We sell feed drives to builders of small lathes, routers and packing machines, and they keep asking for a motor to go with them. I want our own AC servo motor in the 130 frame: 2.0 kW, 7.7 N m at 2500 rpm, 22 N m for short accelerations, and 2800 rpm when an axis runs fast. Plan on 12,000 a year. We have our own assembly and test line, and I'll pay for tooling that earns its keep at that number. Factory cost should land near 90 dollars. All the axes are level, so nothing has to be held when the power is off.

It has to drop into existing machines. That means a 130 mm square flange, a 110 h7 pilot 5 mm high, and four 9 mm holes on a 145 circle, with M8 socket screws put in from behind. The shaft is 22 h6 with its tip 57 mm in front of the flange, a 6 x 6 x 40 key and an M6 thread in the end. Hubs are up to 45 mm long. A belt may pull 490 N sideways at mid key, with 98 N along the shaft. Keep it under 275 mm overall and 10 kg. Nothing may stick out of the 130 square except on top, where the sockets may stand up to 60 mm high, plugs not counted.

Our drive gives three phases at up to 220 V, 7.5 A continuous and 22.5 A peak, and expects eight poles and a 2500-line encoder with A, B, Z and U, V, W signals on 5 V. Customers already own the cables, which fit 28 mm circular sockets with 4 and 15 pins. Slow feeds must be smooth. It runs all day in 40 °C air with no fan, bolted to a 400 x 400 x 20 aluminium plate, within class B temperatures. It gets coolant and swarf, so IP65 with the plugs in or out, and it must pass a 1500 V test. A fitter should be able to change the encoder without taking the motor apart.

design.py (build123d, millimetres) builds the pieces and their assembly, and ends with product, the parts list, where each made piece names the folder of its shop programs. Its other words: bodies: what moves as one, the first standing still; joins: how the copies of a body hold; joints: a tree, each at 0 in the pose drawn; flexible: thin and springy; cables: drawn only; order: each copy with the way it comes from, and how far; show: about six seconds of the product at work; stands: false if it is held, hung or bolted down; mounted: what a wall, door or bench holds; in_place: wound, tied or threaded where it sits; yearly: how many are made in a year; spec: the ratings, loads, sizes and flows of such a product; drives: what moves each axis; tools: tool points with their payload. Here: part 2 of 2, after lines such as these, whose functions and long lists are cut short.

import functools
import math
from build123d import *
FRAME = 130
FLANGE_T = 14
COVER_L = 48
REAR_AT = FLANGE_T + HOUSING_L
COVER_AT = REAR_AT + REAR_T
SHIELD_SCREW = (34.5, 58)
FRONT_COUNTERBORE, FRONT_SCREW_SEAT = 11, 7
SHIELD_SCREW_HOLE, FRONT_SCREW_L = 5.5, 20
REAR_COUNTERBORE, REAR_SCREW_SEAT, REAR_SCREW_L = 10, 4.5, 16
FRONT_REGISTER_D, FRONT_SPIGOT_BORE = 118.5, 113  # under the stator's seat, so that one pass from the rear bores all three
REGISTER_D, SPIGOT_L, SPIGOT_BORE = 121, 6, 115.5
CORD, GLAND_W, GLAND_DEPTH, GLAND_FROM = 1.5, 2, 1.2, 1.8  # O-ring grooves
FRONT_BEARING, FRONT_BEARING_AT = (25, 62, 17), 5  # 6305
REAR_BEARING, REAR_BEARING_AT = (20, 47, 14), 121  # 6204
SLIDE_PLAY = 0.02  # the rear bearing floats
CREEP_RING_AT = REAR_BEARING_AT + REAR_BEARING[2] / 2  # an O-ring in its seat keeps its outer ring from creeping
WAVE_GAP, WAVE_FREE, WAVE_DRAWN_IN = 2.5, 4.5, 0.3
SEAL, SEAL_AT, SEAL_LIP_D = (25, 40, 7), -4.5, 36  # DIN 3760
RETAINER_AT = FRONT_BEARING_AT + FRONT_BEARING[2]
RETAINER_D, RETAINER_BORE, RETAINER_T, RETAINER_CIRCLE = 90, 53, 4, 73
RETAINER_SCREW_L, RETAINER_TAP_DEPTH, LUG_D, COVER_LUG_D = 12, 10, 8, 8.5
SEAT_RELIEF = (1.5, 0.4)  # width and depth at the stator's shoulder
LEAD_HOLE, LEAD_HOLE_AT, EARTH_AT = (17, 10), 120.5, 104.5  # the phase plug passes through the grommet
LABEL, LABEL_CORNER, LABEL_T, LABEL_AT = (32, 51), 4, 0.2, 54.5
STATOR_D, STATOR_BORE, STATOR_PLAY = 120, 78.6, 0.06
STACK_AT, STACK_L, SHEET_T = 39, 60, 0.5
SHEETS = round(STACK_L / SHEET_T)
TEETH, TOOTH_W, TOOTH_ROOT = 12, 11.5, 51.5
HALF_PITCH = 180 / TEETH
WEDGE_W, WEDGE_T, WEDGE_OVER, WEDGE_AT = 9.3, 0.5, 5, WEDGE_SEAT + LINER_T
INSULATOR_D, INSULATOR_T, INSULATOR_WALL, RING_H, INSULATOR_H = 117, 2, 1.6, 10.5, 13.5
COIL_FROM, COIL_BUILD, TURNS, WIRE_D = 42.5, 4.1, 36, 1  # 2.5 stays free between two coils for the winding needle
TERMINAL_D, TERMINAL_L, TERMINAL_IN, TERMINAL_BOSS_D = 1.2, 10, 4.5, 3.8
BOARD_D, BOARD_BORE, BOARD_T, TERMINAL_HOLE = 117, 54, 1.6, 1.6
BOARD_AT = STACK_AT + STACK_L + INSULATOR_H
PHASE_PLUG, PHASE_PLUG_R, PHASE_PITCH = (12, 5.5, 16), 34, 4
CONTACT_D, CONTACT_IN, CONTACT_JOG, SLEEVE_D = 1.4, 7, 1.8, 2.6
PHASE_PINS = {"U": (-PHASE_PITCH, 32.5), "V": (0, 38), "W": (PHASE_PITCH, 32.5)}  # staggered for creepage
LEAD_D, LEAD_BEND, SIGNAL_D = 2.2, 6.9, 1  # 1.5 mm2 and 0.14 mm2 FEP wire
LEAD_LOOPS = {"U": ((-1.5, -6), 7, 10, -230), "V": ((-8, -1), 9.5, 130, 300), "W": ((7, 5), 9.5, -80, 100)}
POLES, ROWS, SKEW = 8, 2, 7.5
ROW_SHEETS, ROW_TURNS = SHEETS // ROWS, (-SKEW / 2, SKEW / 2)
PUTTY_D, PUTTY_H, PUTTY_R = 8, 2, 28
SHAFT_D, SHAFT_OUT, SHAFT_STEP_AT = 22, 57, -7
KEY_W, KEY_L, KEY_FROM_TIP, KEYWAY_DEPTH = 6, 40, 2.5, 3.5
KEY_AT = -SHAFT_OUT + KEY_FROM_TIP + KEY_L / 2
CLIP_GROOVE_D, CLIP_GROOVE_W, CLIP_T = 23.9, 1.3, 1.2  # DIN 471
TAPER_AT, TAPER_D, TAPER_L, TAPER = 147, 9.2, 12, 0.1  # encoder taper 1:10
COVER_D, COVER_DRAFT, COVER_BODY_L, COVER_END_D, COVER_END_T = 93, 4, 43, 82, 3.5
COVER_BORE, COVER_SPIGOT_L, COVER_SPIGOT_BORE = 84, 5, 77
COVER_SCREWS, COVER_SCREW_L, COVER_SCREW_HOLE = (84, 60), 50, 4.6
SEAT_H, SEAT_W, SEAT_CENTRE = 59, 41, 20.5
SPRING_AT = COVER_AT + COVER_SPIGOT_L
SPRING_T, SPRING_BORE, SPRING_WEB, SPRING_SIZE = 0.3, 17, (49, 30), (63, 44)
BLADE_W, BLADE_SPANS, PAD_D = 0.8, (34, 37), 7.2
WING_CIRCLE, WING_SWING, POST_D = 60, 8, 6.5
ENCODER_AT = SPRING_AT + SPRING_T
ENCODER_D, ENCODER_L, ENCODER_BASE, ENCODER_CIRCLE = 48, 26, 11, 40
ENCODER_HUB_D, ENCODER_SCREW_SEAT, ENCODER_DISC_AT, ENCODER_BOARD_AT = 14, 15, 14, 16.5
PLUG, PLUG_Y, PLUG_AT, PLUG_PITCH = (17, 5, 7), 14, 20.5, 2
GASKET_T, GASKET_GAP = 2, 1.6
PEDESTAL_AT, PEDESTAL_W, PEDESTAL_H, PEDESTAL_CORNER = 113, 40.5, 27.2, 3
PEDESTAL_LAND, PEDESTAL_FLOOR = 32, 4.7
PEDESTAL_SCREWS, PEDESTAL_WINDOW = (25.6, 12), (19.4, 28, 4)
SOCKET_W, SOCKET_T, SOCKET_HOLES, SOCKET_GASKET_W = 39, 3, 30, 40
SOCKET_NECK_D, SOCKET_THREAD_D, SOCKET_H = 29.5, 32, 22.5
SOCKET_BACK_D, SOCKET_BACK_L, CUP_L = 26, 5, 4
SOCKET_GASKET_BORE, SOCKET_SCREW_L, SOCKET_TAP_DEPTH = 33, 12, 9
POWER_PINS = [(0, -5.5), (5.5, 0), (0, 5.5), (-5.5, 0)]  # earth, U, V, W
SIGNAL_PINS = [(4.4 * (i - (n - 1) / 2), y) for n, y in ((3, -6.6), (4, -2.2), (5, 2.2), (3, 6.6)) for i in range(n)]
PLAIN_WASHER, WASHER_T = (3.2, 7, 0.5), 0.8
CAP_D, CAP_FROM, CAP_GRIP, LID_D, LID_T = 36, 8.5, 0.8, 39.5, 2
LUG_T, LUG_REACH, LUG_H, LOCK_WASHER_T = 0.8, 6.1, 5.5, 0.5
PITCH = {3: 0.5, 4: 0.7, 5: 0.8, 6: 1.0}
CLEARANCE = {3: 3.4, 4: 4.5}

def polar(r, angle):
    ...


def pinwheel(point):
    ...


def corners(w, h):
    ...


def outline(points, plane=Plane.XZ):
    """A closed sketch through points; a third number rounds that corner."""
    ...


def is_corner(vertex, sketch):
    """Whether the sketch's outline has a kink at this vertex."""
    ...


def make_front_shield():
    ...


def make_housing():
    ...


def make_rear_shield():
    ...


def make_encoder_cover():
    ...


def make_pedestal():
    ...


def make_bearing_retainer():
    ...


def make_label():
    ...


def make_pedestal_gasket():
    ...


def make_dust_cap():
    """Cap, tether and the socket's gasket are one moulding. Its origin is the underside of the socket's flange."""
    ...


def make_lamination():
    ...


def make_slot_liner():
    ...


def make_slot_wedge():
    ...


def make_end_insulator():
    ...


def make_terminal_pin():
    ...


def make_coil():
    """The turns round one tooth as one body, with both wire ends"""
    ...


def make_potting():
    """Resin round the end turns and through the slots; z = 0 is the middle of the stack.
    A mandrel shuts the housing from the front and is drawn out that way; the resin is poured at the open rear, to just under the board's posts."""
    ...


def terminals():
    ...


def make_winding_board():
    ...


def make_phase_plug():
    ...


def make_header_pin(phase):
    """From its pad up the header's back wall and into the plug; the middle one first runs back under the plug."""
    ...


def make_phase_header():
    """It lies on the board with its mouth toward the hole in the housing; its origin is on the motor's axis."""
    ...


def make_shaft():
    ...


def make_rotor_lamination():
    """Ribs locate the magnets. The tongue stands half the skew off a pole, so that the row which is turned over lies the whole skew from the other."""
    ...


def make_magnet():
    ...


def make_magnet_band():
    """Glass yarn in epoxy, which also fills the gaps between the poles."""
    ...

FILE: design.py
def make_putty():
    with BuildPart() as putty:
        Cylinder(PUTTY_D / 2, PUTTY_H, align=(Align.CENTER, Align.CENTER, Align.MIN))
        fillet(putty.edges().sort_by(Axis.Z)[-1], PUTTY_H - 0.5)
    return putty.part


def make_key():
    with BuildPart() as key:
        with BuildSketch():
            SlotOverall(KEY_L, KEY_W, rotation=90)
            with Locations((0, -KEY_L / 4)):
                Circle(3 / 2, mode=Mode.SUBTRACT)  # M3, to jack it out
        extrude(amount=KEY_W)
        chamfer(key.faces().filter_by(Plane.XY)[0].outer_wire().edges() + key.faces().filter_by(Plane.XY)[1].outer_wire().edges(), 0.3)
    return key.part


# ---------------------------------------------------------------- encoder

def wing_arc(angle, width):
    with BuildSketch() as arc:
        SlotArc(Edge.make_circle(WING_CIRCLE / 2, start_angle=-WING_SWING, end_angle=WING_SWING), width)
    return arc.sketch.rotate(Axis.Z, angle)


def make_encoder_spring():
    """A cross flexure: the encoder hangs on blades that give along y, their stiff middle piece on blades that give along x.
    It follows the shaft sideways with under 90 N a mm, gives lengthwise, and holds the encoder against turning with 1800 N m a radian."""
    (web_w, _), (wide, high), (inner, outer) = SPRING_WEB, SPRING_SIZE, BLADE_SPANS
    with BuildPart() as spring:
        with BuildSketch() as plan:
            # the middle piece, an H with an ear at each end of its legs
            Rectangle(*SPRING_WEB)
            with GridLocations((web_w + inner) / 2, 0, 2, 1):
                Rectangle((web_w - inner) / 2, high)
            with Locations(*corners((wide + inner) / 2, (high + outer) / 2)):
                Rectangle((wide - inner) / 2, (high - outer) / 2)
            # blades with a pad for the encoder, and blades with a wing for the shield
            with GridLocations(0, ENCODER_CIRCLE, 1, 2):
                Rectangle(inner, BLADE_W)
                Circle(PAD_D / 2)
            with GridLocations(WING_CIRCLE, 0, 2, 1):
                Rectangle(BLADE_W, outer)
            add([wing_arc(0, PAD_D), wing_arc(180, PAD_D)])
            fillet(plan.vertices().filter_by(lambda v: is_corner(v, plan.sketch_local)), BLADE_W / 2)
            Circle(SPRING_BORE / 2, mode=Mode.SUBTRACT)
            # the slots trim the encoder's zero
            add([wing_arc(0, CLEARANCE[3]), wing_arc(180, CLEARANCE[3])], mode=Mode.SUBTRACT)
            with GridLocations(0, ENCODER_CIRCLE, 1, 2):
                Circle(CLEARANCE[3] / 2, mode=Mode.SUBTRACT)
        extrude(amount=SPRING_T)
    return spring.part


def make_encoder_body():
    r, bore = ENCODER_D / 2, ENCODER_HUB_D / 2 + 0.05
    with BuildPart() as body:
        revolve(outline([(bore, 1.5), (r - 8, 1.5), (r - 8, 0.5), (r - 1, 0.5), (r, 1.5), (r, ENCODER_BASE - 3), (r - 1, ENCODER_BASE - 3), (r - 1, ENCODER_BASE), (bore, ENCODER_BASE)]), Axis.Z)
        with PolarLocations(ENCODER_CIRCLE / 2, 2, 90):
            Cylinder(3, 1, align=(Align.CENTER, Align.CENTER, Align.MIN))
        with Locations((0, 0, ENCODER_BASE)):
            with PolarLocations(r - 3.5, 3, 30):
                Cylinder(2, ENCODER_BOARD_AT - ENCODER_BASE, align=(Align.CENTER, Align.CENTER, Align.MIN))  # posts for the board
            with Locations((14.5, 0)):
                Cylinder(2.5, 2, align=(Align.CENTER, Align.CENTER, Align.MIN))  # lamp under the disc
        with PolarLocations(ENCODER_CIRCLE / 2, 2, 90):
            Hole(3 / 2, depth=7)
    return body.part


def make_encoder_hub():
    r, front, depth = ENCODER_HUB_D / 2, TAPER_AT - ENCODER_AT, TAPER_L + 1
    jack = 5 / 2  # M5, to jack it off the taper; the M4 screw passes through
    with BuildPart() as hub:
        revolve(outline([
            (TAPER_D / 2, front), (r, front), (r, ENCODER_DISC_AT - 2), (r + 3, ENCODER_DISC_AT - 2), (r + 3, ENCODER_DISC_AT), (r - 1, ENCODER_DISC_AT),
            (r - 1, ENCODER_SCREW_SEAT + 4), (4, ENCODER_SCREW_SEAT + 4), (4, ENCODER_SCREW_SEAT), (jack, ENCODER_SCREW_SEAT),
            (jack, front + depth), ((TAPER_D - TAPER * depth) / 2, front + depth)]), Axis.Z)
    return hub.part


def make_ring(bore, d, width):
    with BuildPart() as ring:
        with BuildSketch():
            Circle(d / 2)
            Circle(bore / 2, mode=Mode.SUBTRACT)
        extrude(amount=width)
    return ring.part


def make_encoder_board():
    base = (Align.CENTER, Align.CENTER, Align.MIN)
    with BuildPart() as board:
        add(make_ring(ENCODER_HUB_D, ENCODER_D - 3, BOARD_T))
        with Locations((14.5, 0, 0)):
            Box(5, 7, 1, align=(Align.CENTER, Align.CENTER, Align.MAX))
        with Locations((0, 0, BOARD_T)):
            with Locations((-13.5, -1), (13.5, -1)):
                Box(4, 10, 1.6, align=base)  # line drivers for A, B, Z and U, V, W
            with Locations((-5.5, -14), (5.5, -14)):
                Box(8.7, 4, 1.6, align=base)  # comparators
            with Locations((0, PLUG_Y)):
                Box(PLUG[0] + 2, PLUG[1] + 2, 6, align=base)  # header
        with Locations((0, PLUG_Y, PLUG_AT - ENCODER_BOARD_AT)):
            add(make_encoder_plug(), mode=Mode.SUBTRACT)
    return board.part


def make_encoder_cap():
    r = ENCODER_D / 2
    with BuildPart() as cap:
        revolve(outline([(r - 1, ENCODER_BASE - 3), (r, ENCODER_BASE - 3), (r, ENCODER_L, 1.5), (5, ENCODER_L), (5, ENCODER_L - 1), (r - 1, ENCODER_L - 1)]), Axis.Z)
        with Locations((0, PLUG_Y, ENCODER_L)):
            Box(PLUG[0] + 2, PLUG[1] + 2, 3, mode=Mode.SUBTRACT)
    return cap.part


def make_encoder_plug():
    with BuildPart() as plug:
        with BuildSketch():
            Rectangle(*PLUG[:2])
            with Locations((0, PLUG[1] / 2)):
                Rectangle(3, 1.2)  # key
        extrude(amount=PLUG[2])
    return plug.part


# ---------------------------------------------------------------- standard parts

def make_socket(pins, pin_d):
    insert, mouth = 8, SOCKET_THREAD_D / 2 - 2.3
    with BuildPart() as socket:
        with BuildSketch():
            RectangleRounded(SOCKET_W, SOCKET_W, PEDESTAL_CORNER)
            with Locations(*corners(SOCKET_HOLES, SOCKET_HOLES)):
                Circle(1.6, mode=Mode.SUBTRACT)
        extrude(amount=SOCKET_T)
        r = SOCKET_THREAD_D / 2
        revolve(outline([
            (0, -SOCKET_BACK_L), (SOCKET_BACK_D / 2, -SOCKET_BACK_L), (SOCKET_BACK_D / 2, 0), (SOCKET_NECK_D / 2, 0), (SOCKET_NECK_D / 2, CAP_FROM),
            (r, CAP_FROM + 1), (r, SOCKET_H - 1), (r - 1, SOCKET_H), (mouth, SOCKET_H), (mouth, insert), (0, insert)]), Axis.Z)
        with Locations((0, -mouth, insert)):
            Box(2.5, 2.5, SOCKET_H - insert - 1, align=(Align.CENTER, Align.CENTER, Align.MIN))  # key
        with BuildSketch(Plane.XY.offset(-SOCKET_BACK_L - CUP_L)):
            with Locations(*pins):
                Circle(pin_d / 2)
        extrude(amount=SOCKET_BACK_L + CUP_L + SOCKET_H - 4)
    return socket.part


def make_bearing_ring(size, balls, outer):
    """A sealed deep groove bearing; the balls are drawn with the inner ring, the seals with the outer."""
    bore, d, width = size
    pitch, ball = (bore + d) / 4, 0.15 * (d - bore)
    inner_land, outer_land = pitch - 0.6 * ball, pitch + 0.6 * ball
    with BuildPart() as ring:
        add(make_ring(2 * outer_land, d, width) if outer else make_ring(bore, 2 * inner_land, width))
        chamfer(ring.edges().filter_by(GeomType.CIRCLE).group_by(SortBy.RADIUS)[-1 if outer else 0], 0.6)
        with Locations((0, 0, width / 2)):
            Torus(pitch if outer else pitch + 0.1, ball + 0.03, mode=Mode.SUBTRACT)
            if not outer:
                with PolarLocations(pitch, balls):
                    Sphere(ball)
        if outer:
            with Locations((0, 0, 0.3), (0, 0, width - 1.1)):
                add(make_ring(2 * inner_land + 0.2, 2 * outer_land + 1, 0.8))
    return ring.part


def make_oil_seal():
    """Its open side faces the driven machine; the lip and the rim are drawn into their seats."""
    lip, rim, w = SEAL[0] / 2 - 0.15, SEAL[1] / 2 + 0.1, SEAL[2]
    with BuildPart() as seal:
        revolve(outline([
            (lip + 0.8, 0.6), (lip + 2.2, 0.6, 0.4), (lip + 2.2, w - 2, 0.8), (rim - 1.8, w - 2, 0.8), (rim - 1.5, 0), (rim - 0.4, 0), (rim, 0.6),
            (rim, w - 0.8), (rim - 0.4, w), (lip + 0.5, w), (lip + 1, w - 2), (lip, 2)]), Axis.Z)
        with Locations((0, 0, 2.2)):
            Torus(lip + 2.5, 0.8)  # garter spring
    return seal.part


def make_o_ring(seat_d):
    with BuildPart() as ring:
        Torus((seat_d - GLAND_DEPTH) / 2, CORD / 2)
    return ring.part


def make_circlip():
    r = CLIP_GROOVE_D / 2
    with BuildPart() as clip:
        with BuildSketch():
            with Locations((0, -0.7)):
                Circle(r + 2.3)
            with Locations(*[polar(r + 2.1, 90 + side * 12) for side in (1, -1)]):
                Circle(2.3)
                Circle(1, mode=Mode.SUBTRACT)
            Circle(r, mode=Mode.SUBTRACT)
            Rectangle(1.6, 2 * r, align=(Align.CENTER, Align.MIN), mode=Mode.SUBTRACT)
        extrude(amount=CLIP_T)
    return clip.part


def make_wave_washer():
    """Three waves; drawn as fitted, a little into the bearing and the shield."""
    t, outer, inner, facets = 0.5, REAR_BEARING[1] / 2 - 0.4, REAR_BEARING[1] / 2 - 4, 24
    swing = (WAVE_GAP + WAVE_DRAWN_IN - t) / 2
    with BuildPart() as washer:
        sections = []
        for k in range(facets + 1):
            z = swing * (1 + math.cos(6 * math.pi * k / facets))
            sections.append(outline([(inner, z), (outer, z), (outer, z + t), (inner, z + t)]).rotate(Axis.Z, 360 * k / facets))
        for half in (sections[:facets // 2 + 1], sections[facets // 2:]):
            loft(half, ruled=True)
    return washer.part


def make_grommet():
    (long, wide), wall, lip = LEAD_HOLE, 5.6, 1.2
    with BuildPart() as grommet:
        for z, height, more in ((0, lip, 2), (-wall, wall, 0.2), (-wall - lip, lip, 1.6)):
            with BuildSketch(Plane.XY.offset(z)):
                SlotOverall(long + more, wide + more)
                SlotOverall(long - 3, wide - 3, mode=Mode.SUBTRACT)
            extrude(amount=height)
        chamfer(grommet.faces().sort_by(Axis.Z)[0].outer_wire().edges() + grommet.faces().sort_by(Axis.Z)[-1].inner_wires()[0].edges(), 0.9)
    return grommet.part


def make_lock_washer():
    with BuildPart() as washer:
        add(make_ring(4.3, 8, LOCK_WASHER_T))
        with PolarLocations(4, 11):
            Box(2, 0.4, 2, mode=Mode.SUBTRACT)
    return washer.part


def make_earth_lug():
    with BuildPart() as lug:
        with BuildSketch():
            Circle(4)
            Rectangle(3.6, LUG_REACH, align=(Align.CENTER, Align.MIN))
            Circle(2.15, mode=Mode.SUBTRACT)
        extrude(amount=LUG_T)
        with Locations((0, LUG_REACH)):
            Cylinder(1.8, LUG_H, align=(Align.CENTER, Align.CENTER, Align.MIN))
    return lug.part


def make_spring_washer():
    with BuildPart() as washer:
        add(make_ring(3.1, 6.2, WASHER_T))
        Box(0.4, 4, 2, align=(Align.CENTER, Align.MIN, Align.CENTER), mode=Mode.SUBTRACT)
    return washer.part


def shank(d, length):
    return [(0, -length), (0.38 * d, -length), (d / 2, 0.12 * d - length), (d / 2, 0)]


def make_cap_screw(d, length):
    head, key = {3: (5.5, 2.5), 4: (7, 3), 5: (8.5, 4)}[d]
    with BuildPart() as screw:
        revolve(outline([*shank(d, length), (head / 2, 0), (head / 2, 0.9 * d), (head / 2 - 0.08 * d, d), (0, d)]), Axis.Z)
        with BuildSketch(Plane.XY.offset(d)):
            RegularPolygon(key / 2, 6, major_radius=False, rotation=30)
        extrude(amount=-0.55 * d, mode=Mode.SUBTRACT)
    return screw.part


def make_button_screw(length):
    """ISO 7380 M4"""
    with BuildPart() as screw:
        revolve(outline([*shank(4, length), (3.8, 0), (3.8, 0.4), (3.1, 1.4, 2), (1.6, 2.2), (0, 2.2)]), Axis.Z)
        with BuildSketch(Plane.XY.offset(2.2)):
            RegularPolygon(1.25, 6, major_radius=False, rotation=30)
        extrude(amount=-1.4, mode=Mode.SUBTRACT)
    return screw.part


def make_pan_screw(d, length):
    head, high = {3: (5.6, 2.4), 4: (8, 3.1)}[d]
    with BuildPart() as screw:
        revolve(outline([*shank(d, length), (head / 2, 0), (head / 2, high, high / 2), (0, high)]), Axis.Z)
        with BuildSketch(Plane.XY.offset(high)):
            Rectangle(d, d / 4)
            Rectangle(d / 4, d)
        extrude(amount=-0.6 * high, mode=Mode.SUBTRACT)
    return screw.part


# ---------------------------------------------------------------- assembly

AXIS_H = FRAME / 2
MOTOR = Location(Plane((0, 0, AXIS_H), x_dir=(-1, 0, 0), z_dir=(0, 1, 0)))
FLIP = Rot(0, 180, 0)
STACK_MID = STACK_AT + STACK_L / 2
SEATS = [(PEDESTAL_AT, FRAME + PEDESTAL_H), (COVER_AT + SEAT_CENTRE, AXIS_H + SEAT_H)]  # power, encoder
SQUEEZE = (GASKET_T - GASKET_GAP) / 2
POLE_ANGLES = [360 * k / POLES + turn for turn in ROW_TURNS for k in range(POLES)]


def at(station, x=0, y=0, turn=0):
    return MOTOR * Pos(x, y, station) * Rot(0, 0, turn)


def on_seat(k, height=0, x=0, y=0):
    return Pos(x, SEATS[k][0] + y, SEATS[k][1] + height)


def point(x, y, station):
    return [-x, station, AXIS_H + y]


if __name__ == "__main__":
    lamination, insulator, liner, wedge, coil = make_lamination(), make_end_insulator(), make_slot_liner(), make_slot_wedge(), make_coil()
    rotor_sheet, magnet, putty, terminal_pin = make_rotor_lamination(), make_magnet(), make_putty(), make_terminal_pin()
    dust_cap, plain_washer, spring_washer = make_dust_cap(), make_ring(*PLAIN_WASHER), make_spring_washer()
    front_screw, rear_screw = make_cap_screw(5, FRONT_SCREW_L), make_cap_screw(5, REAR_SCREW_L)
    retainer_screw, pedestal_screw = make_button_screw(RETAINER_SCREW_L), make_cap_screw(3, 10)
    cover_screw, socket_screw, spring_screw = make_pan_screw(4, COVER_SCREW_L), make_pan_screw(3, SOCKET_SCREW_L), make_pan_screw(3, 6)
    header_pin, sleeve = make_header_pin("U"), make_ring(CONTACT_D, SLEEVE_D, PHASE_PLUG[2])
    tooth_angles = [2 * HALF_PITCH * k for k in range(TEETH)]
    poles = [at(STACK_AT + k // POLES * STACK_L / ROWS, turn=angle) for k, angle in enumerate(POLE_ANGLES)]
    screw_seats = [on_seat(k, GASKET_GAP + SOCKET_T, *p) for k in (0, 1) for p in corners(SOCKET_HOLES, SOCKET_HOLES)]
    gland = GLAND_FROM + GLAND_W / 2
    assembly = Compound(children=[
        at(FLANGE_T) * make_housing(),  # Housing-1
        at(0) * make_front_shield(),  # Front shield-1
        at(REAR_AT) * make_rear_shield(),  # Rear shield-1
        at(COVER_AT) * make_encoder_cover(),  # Encoder cover-1
        *[at(FRONT_SCREW_SEAT, *p) * FLIP * front_screw for p in pinwheel(SHIELD_SCREW)],  # Front screw
        *[at(REAR_AT + REAR_SCREW_SEAT, *p) * rear_screw for p in pinwheel(SHIELD_SCREW)],  # Rear screw
        *[at(COVER_AT + COVER_BODY_L, *p) * cover_screw for p in corners(*COVER_SCREWS)],  # Cover screw
        at(FLANGE_T + gland) * make_o_ring(FRONT_REGISTER_D),  # Front O-ring-1
        at(REAR_AT - gland) * make_o_ring(REGISTER_D),  # Shield O-ring-1
        at(CREEP_RING_AT) * make_o_ring(REAR_BEARING[1] + SLIDE_PLAY + 2 * GLAND_DEPTH),  # Seat O-ring-1
        at(COVER_AT + gland) * make_o_ring(COVER_BORE),  # Cover O-ring-1
        at(SEAL_AT) * make_oil_seal(),  # Oil seal-1
        Pos(0, LABEL_AT, FRAME) * make_label(),  # Label-1
        *[at(STACK_AT + k * SHEET_T) * lamination for k in range(SHEETS)],  # Stator lamination
        *[place * insulator for place in (at(STACK_AT) * FLIP, at(STACK_AT + STACK_L))],  # End insulator
        *[at(STACK_MID, turn=a + HALF_PITCH) * liner for a in tooth_angles],  # Slot liner
        *[at(STACK_MID, turn=a + HALF_PITCH) * Location(Plane.YZ.offset(WEDGE_AT)) * wedge for a in tooth_angles],  # Slot wedge
        *[at(STACK_MID, turn=a) * coil for a in tooth_angles],  # Stator coil
        *[at(STACK_AT + STACK_L + RING_H - TERMINAL_IN, *p) * terminal_pin for p in terminals()],  # Coil pin
        at(BOARD_AT) * make_winding_board(),  # Winding board-1
        at(BOARD_AT + BOARD_T) * make_phase_header(),  # Phase header-1
        *[at(BOARD_AT + BOARD_T, PHASE_PINS[phase][0]) * header_pin for phase in "UW"],  # Header pin
        at(BOARD_AT + BOARD_T) * make_header_pin("V"),  # Header middle pin-1
        Pos(0, LEAD_HOLE_AT, AXIS_H + PHASE_PLUG_R) * make_phase_plug(),  # Phase plug-1
        *[Pos(-x, LEAD_HOLE_AT, AXIS_H + PHASE_PLUG_R) * sleeve for x, _ in PHASE_PINS.values()],  # Crimp sleeve
        at(STACK_MID) * make_potting(),  # Potting-1
        at(0) * make_shaft(),  # Shaft-1
        at(KEY_AT) * Location(Plane.XZ.offset(SHAFT_D / 2 - KEYWAY_DEPTH)) * make_key(),  # Key-1
        *[at(STACK_AT + k * SHEET_T) * rotor_sheet for k in range(ROW_SHEETS)],  # Rotor lamination
        *[at(STACK_AT + (k + 1) * SHEET_T) * FLIP * rotor_sheet for k in range(ROW_SHEETS, SHEETS)],  # Rotor lamination
        *[place * magnet for place in poles[::2]],  # Rotor magnet
        *[place * magnet for place in poles[1::2]],  # Reversed magnet
        at(STACK_AT) * make_magnet_band(),  # Magnet band-1
        *[place * putty for place in (at(STACK_AT, 0, PUTTY_R) * FLIP, at(STACK_AT + STACK_L, 0, -PUTTY_R))],  # Balance putty
        at(FRONT_BEARING_AT) * make_bearing_ring(FRONT_BEARING, 7, False),  # Front bearing inner ring-1
        at(FRONT_BEARING_AT) * make_bearing_ring(FRONT_BEARING, 7, True),  # Front bearing outer ring-1

        at(REAR_BEARING_AT) * make_bearing_ring(REAR_BEARING, 8, False),  # Rear bearing inner ring-1
        at(REAR_BEARING_AT) * make_bearing_ring(REAR_BEARING, 8, True),  # Rear bearing outer ring-1
        at(FRONT_BEARING_AT - CLIP_T) * make_circlip(),  # Circlip-1
        at(RETAINER_AT) * make_bearing_retainer(),  # Bearing retainer-1
        *[at(RETAINER_AT + RETAINER_T, *p) * retainer_screw for p in pinwheel((RETAINER_CIRCLE / 2, 0))],  # Retainer screw
        at(REAR_BEARING_AT + REAR_BEARING[2] - WAVE_DRAWN_IN / 2) * make_wave_washer(),  # Wave washer-1
        at(ENCODER_AT) * make_encoder_body(),  # Encoder body-1
        at(ENCODER_AT) * make_encoder_hub(),  # Encoder hub-1
        at(ENCODER_AT + ENCODER_DISC_AT) * make_ring(ENCODER_HUB_D - 2, ENCODER_D - 12, 1),  # Encoder disc-1
        at(ENCODER_AT + ENCODER_BOARD_AT) * make_encoder_board(),  # Encoder board-1
        at(ENCODER_AT) * make_encoder_cap(),  # Encoder cap-1
        at(ENCODER_AT + PLUG_AT, 0, PLUG_Y) * make_encoder_plug(),  # Encoder plug-1
        at(ENCODER_AT + ENCODER_SCREW_SEAT) * make_cap_screw(4, 12),  # Encoder screw-1
        at(SPRING_AT) * make_encoder_spring(),  # Encoder spring-1
        *[at(SPRING_AT, 0, side * ENCODER_CIRCLE / 2) * FLIP * spring_screw for side in (1, -1)],  # Spring screw
        *[at(ENCODER_AT, side * WING_CIRCLE / 2) * spring_screw for side in (1, -1)],  # Spring screw
        Pos(0, PEDESTAL_AT, FRAME) * make_pedestal(),  # Pedestal-1
        Pos(0, PEDESTAL_AT, FRAME - SQUEEZE) * make_pedestal_gasket(),  # Pedestal gasket-1
        *[Pos(x, PEDESTAL_AT + y, FRAME + PEDESTAL_FLOOR) * pedestal_screw for x, y in corners(*PEDESTAL_SCREWS)],  # Pedestal screw
        Pos(0, LEAD_HOLE_AT, FRAME) * make_grommet(),  # Lead grommet-1
        Pos(0, EARTH_AT, FRAME) * make_earth_lug(),  # Earth lug-1
        Pos(0, EARTH_AT, FRAME + LUG_T) * make_lock_washer(),  # Lock washer-1
        Pos(0, EARTH_AT, FRAME + LUG_T + LOCK_WASHER_T) * make_pan_screw(4, 6),  # Earth screw-1
        on_seat(0, GASKET_GAP) * make_socket(POWER_PINS, 3),  # Power socket-1
        on_seat(1, GASKET_GAP) * make_socket(SIGNAL_PINS, 1.5),  # Encoder socket-1
        *[on_seat(k, GASKET_GAP) * dust_cap for k in (0, 1)],  # Dust cap
        *[place * plain_washer for place in screw_seats],  # Plain washer
        *[place * Pos(0, 0, PLAIN_WASHER[2]) * spring_washer for place in screw_seats],  # Spring washer
        *[place * Pos(0, 0, PLAIN_WASHER[2] + WASHER_T) * socket_screw for place in screw_seats],  # Socket screw
    ])


def names(piece, count, first=1):
    return [f"{piece}-{k}" for k in range(first, first + count)]


def put(copies, way=None, travel=0):
    step = {"put": [copies] if isinstance(copies, str) else copies}
    return {**step, "from": way, "travel": travel} if way else step


FRONT, REAR, ABOVE, BELOW = [0, -1, 0], [0, 1, 0], [0, 0, 1], [0, 0, -1]
STACK, LINERS, WEDGES, COILS = names("Stator lamination", SHEETS), names("Slot liner", TEETH), names("Slot wedge", TEETH), names("Stator coil", TEETH)
PINS, CORE = names("Coil pin", 2 * TEETH), names("Rotor lamination", SHEETS)
MAGNETS = [magnet for pair in zip(names("Rotor magnet", POLES), names("Reversed magnet", POLES)) for magnet in pair]
MAGNET = "NdFeB arc magnet N38SH 25 x 30 x 3.5, nickel plated"
ENCODER = "optical incremental encoder 48 mm, 2500 lines, ABZ and UVW line drivers, 5 V 0.2 A, 9 mm taper hub with M5 jacking thread, for 105 C"
ENCODER_PARTS = ["Encoder body-1", "Encoder hub-1", "Encoder disc-1", "Encoder board-1", "Encoder cap-1"]
BOARD_HEADER, CRIMP_PLUG = (f"{kind}, 3 ways, 4 mm pitch, 500 V 25 A, 130 C" for kind in ("keyed right-angle board header", "keyed and latched crimp plug"))
HEADER_PINS = [*names("Header pin", 2), "Header middle pin-1"]
BEARING_6305, BEARING_6204 = "deep groove ball bearing 6305-2RS 25x62x17", "deep groove ball bearing 6204-2RS 20x47x14"
BLACK = "#34363a paint"


def heading(x, y, z):
    """A direction given in the motor's frame."""
    return list(Vector(-x, z, y).normalized())


def cable(d, colour, through, seat, pin):
    """It ends in the solder cup of that pin."""
    cup = [pin[0], SEATS[seat][0] + pin[1], SEATS[seat][1] + GASKET_GAP - SOCKET_BACK_L - CUP_L]
    return {"d": d, "finish": f"{colour} plastic", "through": [["stator", *p] for p in (*through, (cup, ABOVE))]}


def phase_lead(k):
    """From the plug up through the grommet to pin k + 2, in a loop inside the pedestal that lets the socket be tipped aside with the plug home."""
    phase = "UVW"[k]
    centre, height, first, last = LEAD_LOOPS[phase]
    through = [(point(PHASE_PINS[phase][0], y, LEAD_HOLE_AT), ABOVE) for y in (PHASE_PLUG_R + PHASE_PLUG[2], STATOR_D / 2)]
    for angle in (first + (last - first) * n / 3 for n in range(4)):
        x, y = polar(LEAD_BEND, angle)
        through.append(([centre[0] + x, PEDESTAL_AT + centre[1] + y, FRAME + height], [*polar(1, angle + math.copysign(90, last - first)), 0]))
    return cable(LEAD_D, ("red", "white", "blue")[k], through, 0, POWER_PINS[k + 1])


def earth_lead():
    """From the lug to pin 1, in a loop inside the pedestal that lets the socket be held aside while the lug is screwed down."""
    lug, level, r = EARTH_AT + LUG_REACH, FRAME + LUG_H + LEAD_BEND, LEAD_BEND
    turn = [(r, -90), (r, 0), (r, 90), (-3, 90), (-3, 180), (-3, 240)]  # centre of the bend, and angle round it
    through = [([0, lug, FRAME + LUG_H], ABOVE), *[([x + polar(r, a)[0], lug + r + polar(r, a)[1], level], [*polar(1, a + 90), 0]) for x, a in turn]]
    return cable(LEAD_D, "#9acd32", through, 0, POWER_PINS[0])


def encoder_wire(k):
    """From the plug to pin k + 1, in a loop behind the encoder that lets the cover be laid aside."""
    pin, row = SIGNAL_PINS[k], k >= 7
    way = (3.5 if row else 3) - sorted(SIGNAL_PINS[7:] if row else SIGNAL_PINS[:7]).index(pin)
    y, start, lane, loop = PLUG_Y + (-1 if row else 1), ENCODER_AT + PLUG_AT + PLUG[2], -1.2 * way, 13
    level = start + (4.5 if row else 6.5)
    through = [(point(-PLUG_PITCH * way, y, start), REAR), (point(-0.9 * PLUG_PITCH * way, PLUG_Y - 6, level), BELOW),
               (point(lane, -8, level), BELOW), (point(-loop, -8 - loop - lane, level), heading(-1, 0, 0)), (point(-2 * loop - lane, -8, level), ABOVE),
               (point(-6 - lane, 32, level - 5), heading(0.4, 0.8, -0.5))]
    colour = ("grey", "red", "black", *("blue", "orange", "#7a3fb0") * 2, *("brown", "grey", "white") * 2)[k]
    return cable(SIGNAL_D, colour, through, 1, pin)


def socket_steps(k, socket):
    """The tether is bent open while the gasket goes over the socket's back, and the cap is folded over afterwards."""
    return [{"group": socket, "steps": [put(f"{socket}-1"), {"put": [f"Dust cap-{k + 1}"], "in_place": "opened"}]}, put(f"@{socket}", ABOVE, 20),
            *[put(names(piece, 4, 4 * k + 1), ABOVE, 35) for piece in ("Plain washer", "Spring washer", "Socket screw")]]


product = {
    "name": "AC servo motor 130ST, 2.0 kW",
    "yearly": 12000,
    "pieces": {
        "Housing": {"folder": "housing", "material": "aluminium 6063-T6", "finish": BLACK},
        # painted black, but for the bright mounting face and the side of the pilot
        "Front shield": {"folder": "front_shield", "material": "aluminium A380", "finish": "aluminium", "inside": BLACK},
        "Rear shield": {"folder": "rear_shield", "material": "aluminium A380", "finish": BLACK},
        "Encoder cover": {"folder": "encoder_cover", "material": "aluminium A380", "finish": BLACK},
        "Pedestal": {"folder": "pedestal", "material": "aluminium A380", "finish": BLACK},
        "Shaft": {"folder": "shaft", "material": "steel C45", "finish": "steel"},  # bar bought quenched and tempered
        # the strip of both laminations is bought fully annealed, with its weldable C5 insulation on both sides
        "Stator lamination": {"folder": "lamination", "material": "electrical steel M400-50A", "finish": "steel"},
        "Rotor lamination": {"folder": "rotor_lamination", "material": "electrical steel M400-50A", "finish": "steel"},
        "End insulator": {"folder": "end_insulator", "material": "PBT-GF30 V0", "finish": "black plastic"},
        # the film is pinched together to go in, and springs open in its slot
        "Slot liner": {"folder": "slot_liner", "material": "PET", "finish": "white plastic", "flexible": True},
        "Slot wedge": {"folder": "slot_wedge", "material": "PET", "finish": "#d9c9a0 plastic"},
        "Winding board": {"folder": "winding_board", "material": "FR4", "finish": "green plastic"},
        "Bearing retainer": {"folder": "bearing_retainer", "material": "structural steel S355", "finish": "zinc steel"},
        "Encoder spring": {"folder": "encoder_spring", "material": "stainless spring steel 301", "finish": "stainless steel"},
        "Pedestal gasket": {"folder": "pedestal_gasket", "material": "rubber NBR", "finish": "black rubber"},
        "Dust cap": {"folder": "dust_cap", "material": "rubber NBR", "finish": "#3c3f45 plastic"},
        "Label": {"folder": "label", "material": "PET", "finish": "#a9bdd0 plastic"},
        "Stator coil": {"bought": f"enamelled copper winding wire {WIRE_D} mm, class F, {TURNS} turns", "material": "copper", "finish": "copper", "grams": 45},
        "Coil pin": {"bought": f"knurled press-in solder pin {TERMINAL_D} x {TERMINAL_L}, tinned", "material": "brass", "finish": "tin", "grams": 0.1},
        "Phase header": {"bought": BOARD_HEADER, "material": "PA6-GF30 V0", "finish": "white plastic", "grams": 1.5},
        "Header pin": {"bought": BOARD_HEADER, "material": "brass", "finish": "tin", "grams": 0.2},
        "Header middle pin": {"bought": BOARD_HEADER, "material": "brass", "finish": "tin", "grams": 0.3},
        "Phase plug": {"bought": CRIMP_PLUG, "material": "PA6-GF30 V0", "finish": "white plastic", "grams": 0.9},
        "Crimp sleeve": {"bought": CRIMP_PLUG, "material": "brass", "finish": "tin", "grams": 0.5},
        # its mass includes what soaks in between the turns
        "Potting": {"bought": "silica-filled epoxy potting resin, class F", "material": "epoxy", "finish": "#e9e6dc plastic", "grams": 305},
        "Rotor magnet": {"bought": f"{MAGNET}, north pole outside", "material": "steel", "finish": "nickel", "grams": 15.6},
        "Reversed magnet": {"bought": f"{MAGNET}, south pole outside", "material": "steel", "finish": "nickel", "grams": 15.6},
        "Magnet band": {"bought": "glass banding yarn in epoxy resin", "material": "epoxy", "finish": "#cdbb85 plastic", "grams": 34},
        "Balance putty": {"bought": "epoxy balancing putty", "material": "epoxy", "finish": "#b5452f plastic", "grams": 0.2},
        "Key": {"bought": "parallel key DIN 6885 A 6x6x40", "material": "steel C45", "finish": "steel", "grams": 10.5},
        "Front bearing inner ring": {"bought": BEARING_6305, "material": "bearing steel 100Cr6", "finish": "steel", "grams": 105},
        "Front bearing outer ring": {"bought": BEARING_6305, "material": "bearing steel 100Cr6", "finish": "steel", "grams": 130},
        "Rear bearing inner ring": {"bought": BEARING_6204, "material": "bearing steel 100Cr6", "finish": "steel", "grams": 48},
        "Rear bearing outer ring": {"bought": BEARING_6204, "material": "bearing steel 100Cr6", "finish": "steel", "grams": 62},
        "Circlip": {"bought": "circlip DIN 471 25x1.2", "material": "spring steel", "finish": "blackened steel", "grams": 1.9, "flexible": True},
        "Wave washer": {"bought": f"wave spring washer 39x46x0.5 for bearing 6204, {WAVE_FREE} high when free, 100 N at {WAVE_GAP}", "material": "spring steel", "finish": "blackened steel", "grams": 1.9, "flexible": True},
        "Oil seal": {"bought": "radial shaft seal DIN 3760 A 25x40x7 NBR", "material": "rubber NBR", "finish": "black rubber", "grams": 9},
        "Front O-ring": {"bought": "ORING 115x1.5"},
        "Shield O-ring": {"bought": "ORING 118x1.5"},
        "Seat O-ring": {"bought": "ORING 47x1.5"},
        "Cover O-ring": {"bought": "ORING 81x1.5"},
        "Encoder body": {"bought": ENCODER, "material": "aluminium", "finish": "aluminium", "grams": 70, "threads": [
            {"male": False, "d": 3, "pitch": PITCH[3], "from": [0, side * ENCODER_CIRCLE / 2, 0], "to": [0, side * ENCODER_CIRCLE / 2, 7]} for side in (1, -1)]},
        "Encoder hub": {"bought": ENCODER, "material": "brass", "finish": "brass", "grams": 19},
        "Encoder disc": {"bought": ENCODER, "material": "glass", "finish": "clear", "grams": 2},
        "Encoder board": {"bought": ENCODER, "material": "FR4", "finish": "green plastic", "grams": 7},
        "Encoder cap": {"bought": ENCODER, "material": "PC", "finish": "black plastic", "grams": 5},
        "Encoder plug": {"bought": "keyed crimp plug, 2 x 8 ways, 2 mm pitch", "material": "PA6", "finish": "white plastic", "grams": 1},
        "Power socket": {"bought": "flange socket YD28, 4 pins, 500 V 25 A", "material": "zinc", "finish": BLACK, "grams": 62},
        "Encoder socket": {"bought": "flange socket YD28, 15 pins, 5 A", "material": "zinc", "finish": BLACK, "grams": 62},
        "Lead grommet": {"bought": "oval rubber grommet, hole 17 x 10, bore 14 x 7, for a 5.5 mm wall", "material": "rubber EPDM", "finish": "black rubber", "grams": 0.8},
        "Earth lug": {"bought": "ring terminal M4 for 1.5 mm2, upright barrel", "material": "copper", "finish": "tin", "grams": 0.8},
        "Lock washer": {"bought": "serrated lock washer DIN 6798 A 4.3", "material": "spring steel", "finish": "zinc steel", "grams": 0.1},
        "Plain washer": {"bought": "ISO7089 M3", "finish": "blackened steel"},
        "Spring washer": {"bought": "spring washer DIN 127 M3", "material": "spring steel", "finish": "blackened steel", "grams": 0.1},
        "Front screw": {"bought": f"ISO4762 M5x{FRONT_SCREW_L}", "finish": "zinc steel"},
        "Rear screw": {"bought": f"ISO4762 M5x{REAR_SCREW_L}", "finish": "zinc steel"},
        "Retainer screw": {"bought": f"ISO7380 M4x{RETAINER_SCREW_L}"},
        "Encoder screw": {"bought": "ISO4762 M4x12"},
        "Pedestal screw": {"bought": "ISO4762 M3x10"},
        "Cover screw": {"bought": f"pan head screw DIN 7985 M4x{COVER_SCREW_L}", "material": "steel", "finish": "zinc steel", "grams": 5, "threads": [
            {"male": True, "d": 4, "pitch": PITCH[4], "from": [0, 0, 0], "to": [0, 0, -COVER_SCREW_L]}]},
        "Socket screw": {"bought": f"ISO7045 M3x{SOCKET_SCREW_L}", "finish": "blackened steel"},
        "Spring screw": {"bought": "ISO7045 M3x6"},
        "Earth screw": {"bought": "ISO7045 M4x6"},
    },
    "bodies": {
        "stator": ["Housing-1"],
        "rotor": ["Shaft-1", "Key-1", *CORE, *MAGNETS, "Magnet band-1", *names("Balance putty", 2), "Circlip-1",
                  "Front bearing inner ring-1", "Rear bearing inner ring-1", "Encoder hub-1", "Encoder disc-1", "Encoder screw-1"],
    },
    # The stack is welded along its four notches. Its bond to the housing is cured at 130 C, so that the housing grips it at any working heat.
    # The potting bonds insulation and coils.
    "joins": [
        *[[a, b, "weld"] for a, b in zip(STACK, STACK[1:])],
        *[[sheet, "Housing-1", "glue"] for sheet in STACK[round(SEAT_RELIEF[0] / SHEET_T):]],
        *[["Potting-1", b, "glue"] for b in ("Housing-1", *names("End insulator", 2), *WEDGES)],
        ["End insulator-1", STACK[0], "glue"], ["End insulator-2", STACK[-1], "glue"],
        *[[a, b, "glue"] for a, b in zip(LINERS, COILS)],
        *[[a, f"End insulator-{k}", "glue"] for a in COILS for k in (1, 2)],
        *[[a, b, how] for k, a in enumerate(PINS) for b, how in (("End insulator-2", "press"), (COILS[k // 2], "solder"), ("Winding board-1", "solder"))],
        *[[pin, "Winding board-1", "solder"] for pin in HEADER_PINS], ["Phase plug-1", "Phase header-1", "press"],
        *[[sheet, "Shaft-1", "press"] for sheet in CORE],
        ["Key-1", "Shaft-1", "press"], ["Circlip-1", "Shaft-1", "snap"],
        *[[a, CORE[k // POLES * ROW_SHEETS + n], "glue"] for k, a in enumerate(MAGNETS) for n in (0, ROW_SHEETS // 2, ROW_SHEETS - 1)],
        *[[a, "Magnet band-1", "glue"] for a in MAGNETS],
        ["Balance putty-1", CORE[0], "glue"], ["Balance putty-2", CORE[-1], "glue"],
        ["Front bearing inner ring-1", "Shaft-1", "press"], ["Rear bearing inner ring-1", "Shaft-1", "press"],
        ["Oil seal-1", "Front shield-1", "press"], ["Lead grommet-1", "Housing-1", "snap"], ["Label-1", "Housing-1", "glue"],
        ["Encoder plug-1", "Encoder board-1", "press"],
        ["Dust cap-1", "Power socket-1", "press"], ["Dust cap-2", "Encoder socket-1", "press"],
        # medium-strength threadlocker, which a key undoes
        *[[a, b, "glue"] for screws, b in ((names("Front screw", 4) + names("Rear screw", 4) + names("Pedestal screw", 4), "Housing-1"),
                                           (names("Retainer screw", 4), "Front shield-1"), (["Encoder screw-1"], "Shaft-1"),
                                           (names("Cover screw", 4) + names("Spring screw", 2, 3), "Rear shield-1"),
                                           (names("Spring screw", 2), "Encoder body-1")) for a in screws],
    ],
    "joints": [{"name": "shaft", "type": "hinge", "on": "stator", "moves": "rotor", "at": [0, 0, AXIS_H], "axis": FRONT}],
    # all twelve coils drive all sixteen magnets
    "drives": [{"joint": "shaft", "by": ["Stator coil-1", "Rotor magnet-1"], "rated": 7.7, "peak": 22, "speed": 2800 * 6, "brake": False}],
    "tools": [{"on": "Shaft-1", "at": [0, KEY_AT, AXIS_H], "payload_kg": 50}],  # a pulley's 490 N across the shaft
    # Supply, all from the separate servo drive, which also holds the fuses, the overload trip and the enable, alarm and stop circuit:
    # - three phases, 220 V, 7.5 A rated, 22.5 A peak (22 N m with the magnets at 100 C): power socket pins 2, 3, 4 (25 A), three 1.5 mm2 leads,
    #   keyed plug and header (25 A), winding board, coil pins, coils, star point
    # - protective earth: power socket pin 1, a 1.5 mm2 lead, ring lug, lock washer and its own screw on a bare spot of the housing
    # - 5 V, 0.2 A: encoder socket pins 2 and 3, two wires, plug, encoder board; pin 1 is the screen
    # - feedback to the drive's line receivers: A, B, Z on pins 4 to 9 and U, V, W on pins 10 to 15, twelve wires from the same plug
    "cables": [*[phase_lead(k) for k in range(3)], earth_lead(), *[encoder_wire(k) for k in range(len(SIGNAL_PINS))]],
    "order": [
        put("Housing-1"),
        {"group": "stator", "steps": [
            put(STACK[0]), *[put(sheet, REAR, 5) for sheet in STACK[1:]],
            put(LINERS, REAR, 65), put("End insulator-1", FRONT, 10), put("End insulator-2", REAR, 10),
            put(PINS, REAR, 10), {"put": COILS, "in_place": "wound"}, put(WEDGES, REAR, 80)]},
        # A jig in the weld notches turns a peg to the top strip, whose holes are plugged while the resin cures. The board follows once the mandrel is out.
        put("@stator", REAR, 120), {"put": ["Potting-1"], "in_place": "poured"},
        {"group": "board", "steps": [put("Winding board-1"), put(["Phase header-1", *HEADER_PINS], REAR, 10)]},
        put("@board", REAR, 30), put("Lead grommet-1", ABOVE, 10),
        {"group": "front end", "steps": [
            put("Front shield-1"), put(["Front bearing outer ring-1", "Front bearing inner ring-1"], REAR, 20),
            put("Bearing retainer-1", REAR, 10), put(names("Retainer screw", 4), REAR, 15), put("Front O-ring-1", REAR, 10),
            {"group": "rotor", "steps": [
                # the laminations are stacked on a keyed arbor, which the shaft drives out as it is pressed in
                put(CORE[0]), *[put(sheet, REAR, 5) for sheet in CORE[1:]], put("Shaft-1", FRONT, 125),
                *[put(magnet, heading(*polar(1, angle), 0), 10) for magnet, angle in zip(MAGNETS, POLE_ANGLES)],
                {"put": ["Magnet band-1"], "in_place": "wound"}, put("Balance putty-1", FRONT, 100), put("Balance putty-2", REAR, 70),
                put(["Rear bearing inner ring-1", "Rear bearing outer ring-1"], REAR, 45)]},
            put("@rotor", REAR, 90), put("Circlip-1", FRONT, 65), put("Oil seal-1", FRONT, 65)]},
        put("@front end", FRONT, 150), put(names("Front screw", 4), FRONT, 30),
        put("Pedestal gasket-1", ABOVE, 10), put("Pedestal-1", ABOVE, 15), put(names("Pedestal screw", 4), ABOVE, 35),
        # Both sockets come wired from the bench. The phase plug goes down through the grommet, and is pushed home from the open rear.
        put("Earth lug-1", ABOVE, 35), put("Lock washer-1", ABOVE, 35), put("Earth screw-1", ABOVE, 40),
        put(["Phase plug-1", *names("Crimp sleeve", 3)], ABOVE, 65), *socket_steps(0, "Power socket"),
        {"group": "rear end", "steps": [
            put("Rear shield-1"), put("Wave washer-1", FRONT, 20), put("Seat O-ring-1", FRONT, 15),
            put("Shield O-ring-1", FRONT, 15), put("Cover O-ring-1", REAR, 10)]},
        put("@rear end", REAR, 45), put(names("Rear screw", 4), REAR, 25),
        {"group": "encoder", "steps": [put(ENCODER_PARTS), put("Encoder spring-1", FRONT, 10), put(names("Spring screw", 2), FRONT, 10)]},
        # Phasing: direct current from U to V and W holds the rotor at its zero. The hub is turned on the loose taper to the encoder's
        # zero and drawn tight there; the spring's slots take up the last degrees.
        put("@encoder", REAR, 20), put("Encoder screw-1", REAR, 30), put(names("Spring screw", 2, 3), REAR, 35),
        {"group": "cover", "steps": [put("Encoder cover-1"), *socket_steps(1, "Encoder socket")]},
        put("Encoder plug-1", REAR, 12), put("@cover", REAR, 40), put(names("Cover screw", 4), REAR, 60),
        put("Key-1", BELOW, 10), put("Label-1", ABOVE, 10),
    ],
    "show": [{"move": {"shaft": 90}, "seconds": 0.7}, {"move": {"shaft": 180}, "seconds": 0.7},
             {"move": {"shaft": 1260}, "seconds": 2.4, "steady": True}, {"move": {"shaft": 0}, "seconds": 2.2}],
    "stands": False, "mounted": ["Front shield-1"],
    "spec": {
        "size": [FRAME, SHAFT_OUT + COVER_AT + COVER_L, None], "grams": 8500, "volts": 220, "watts": 2000, "ip": 65,
        "mates": [["Front shield-1", "PCD 145"], ["Shaft-1", "M6"]],
        "loads": [{"joint": "shaft", "newton_metres": 22}, {"on": "Shaft-1", "newtons": 490, "way": BELOW, "at": [0, KEY_AT, AXIS_H]},
                  {"on": "Shaft-1", "newtons": 98, "way": REAR, "at": [0, -SHAFT_OUT, AXIS_H]}],
    },
}
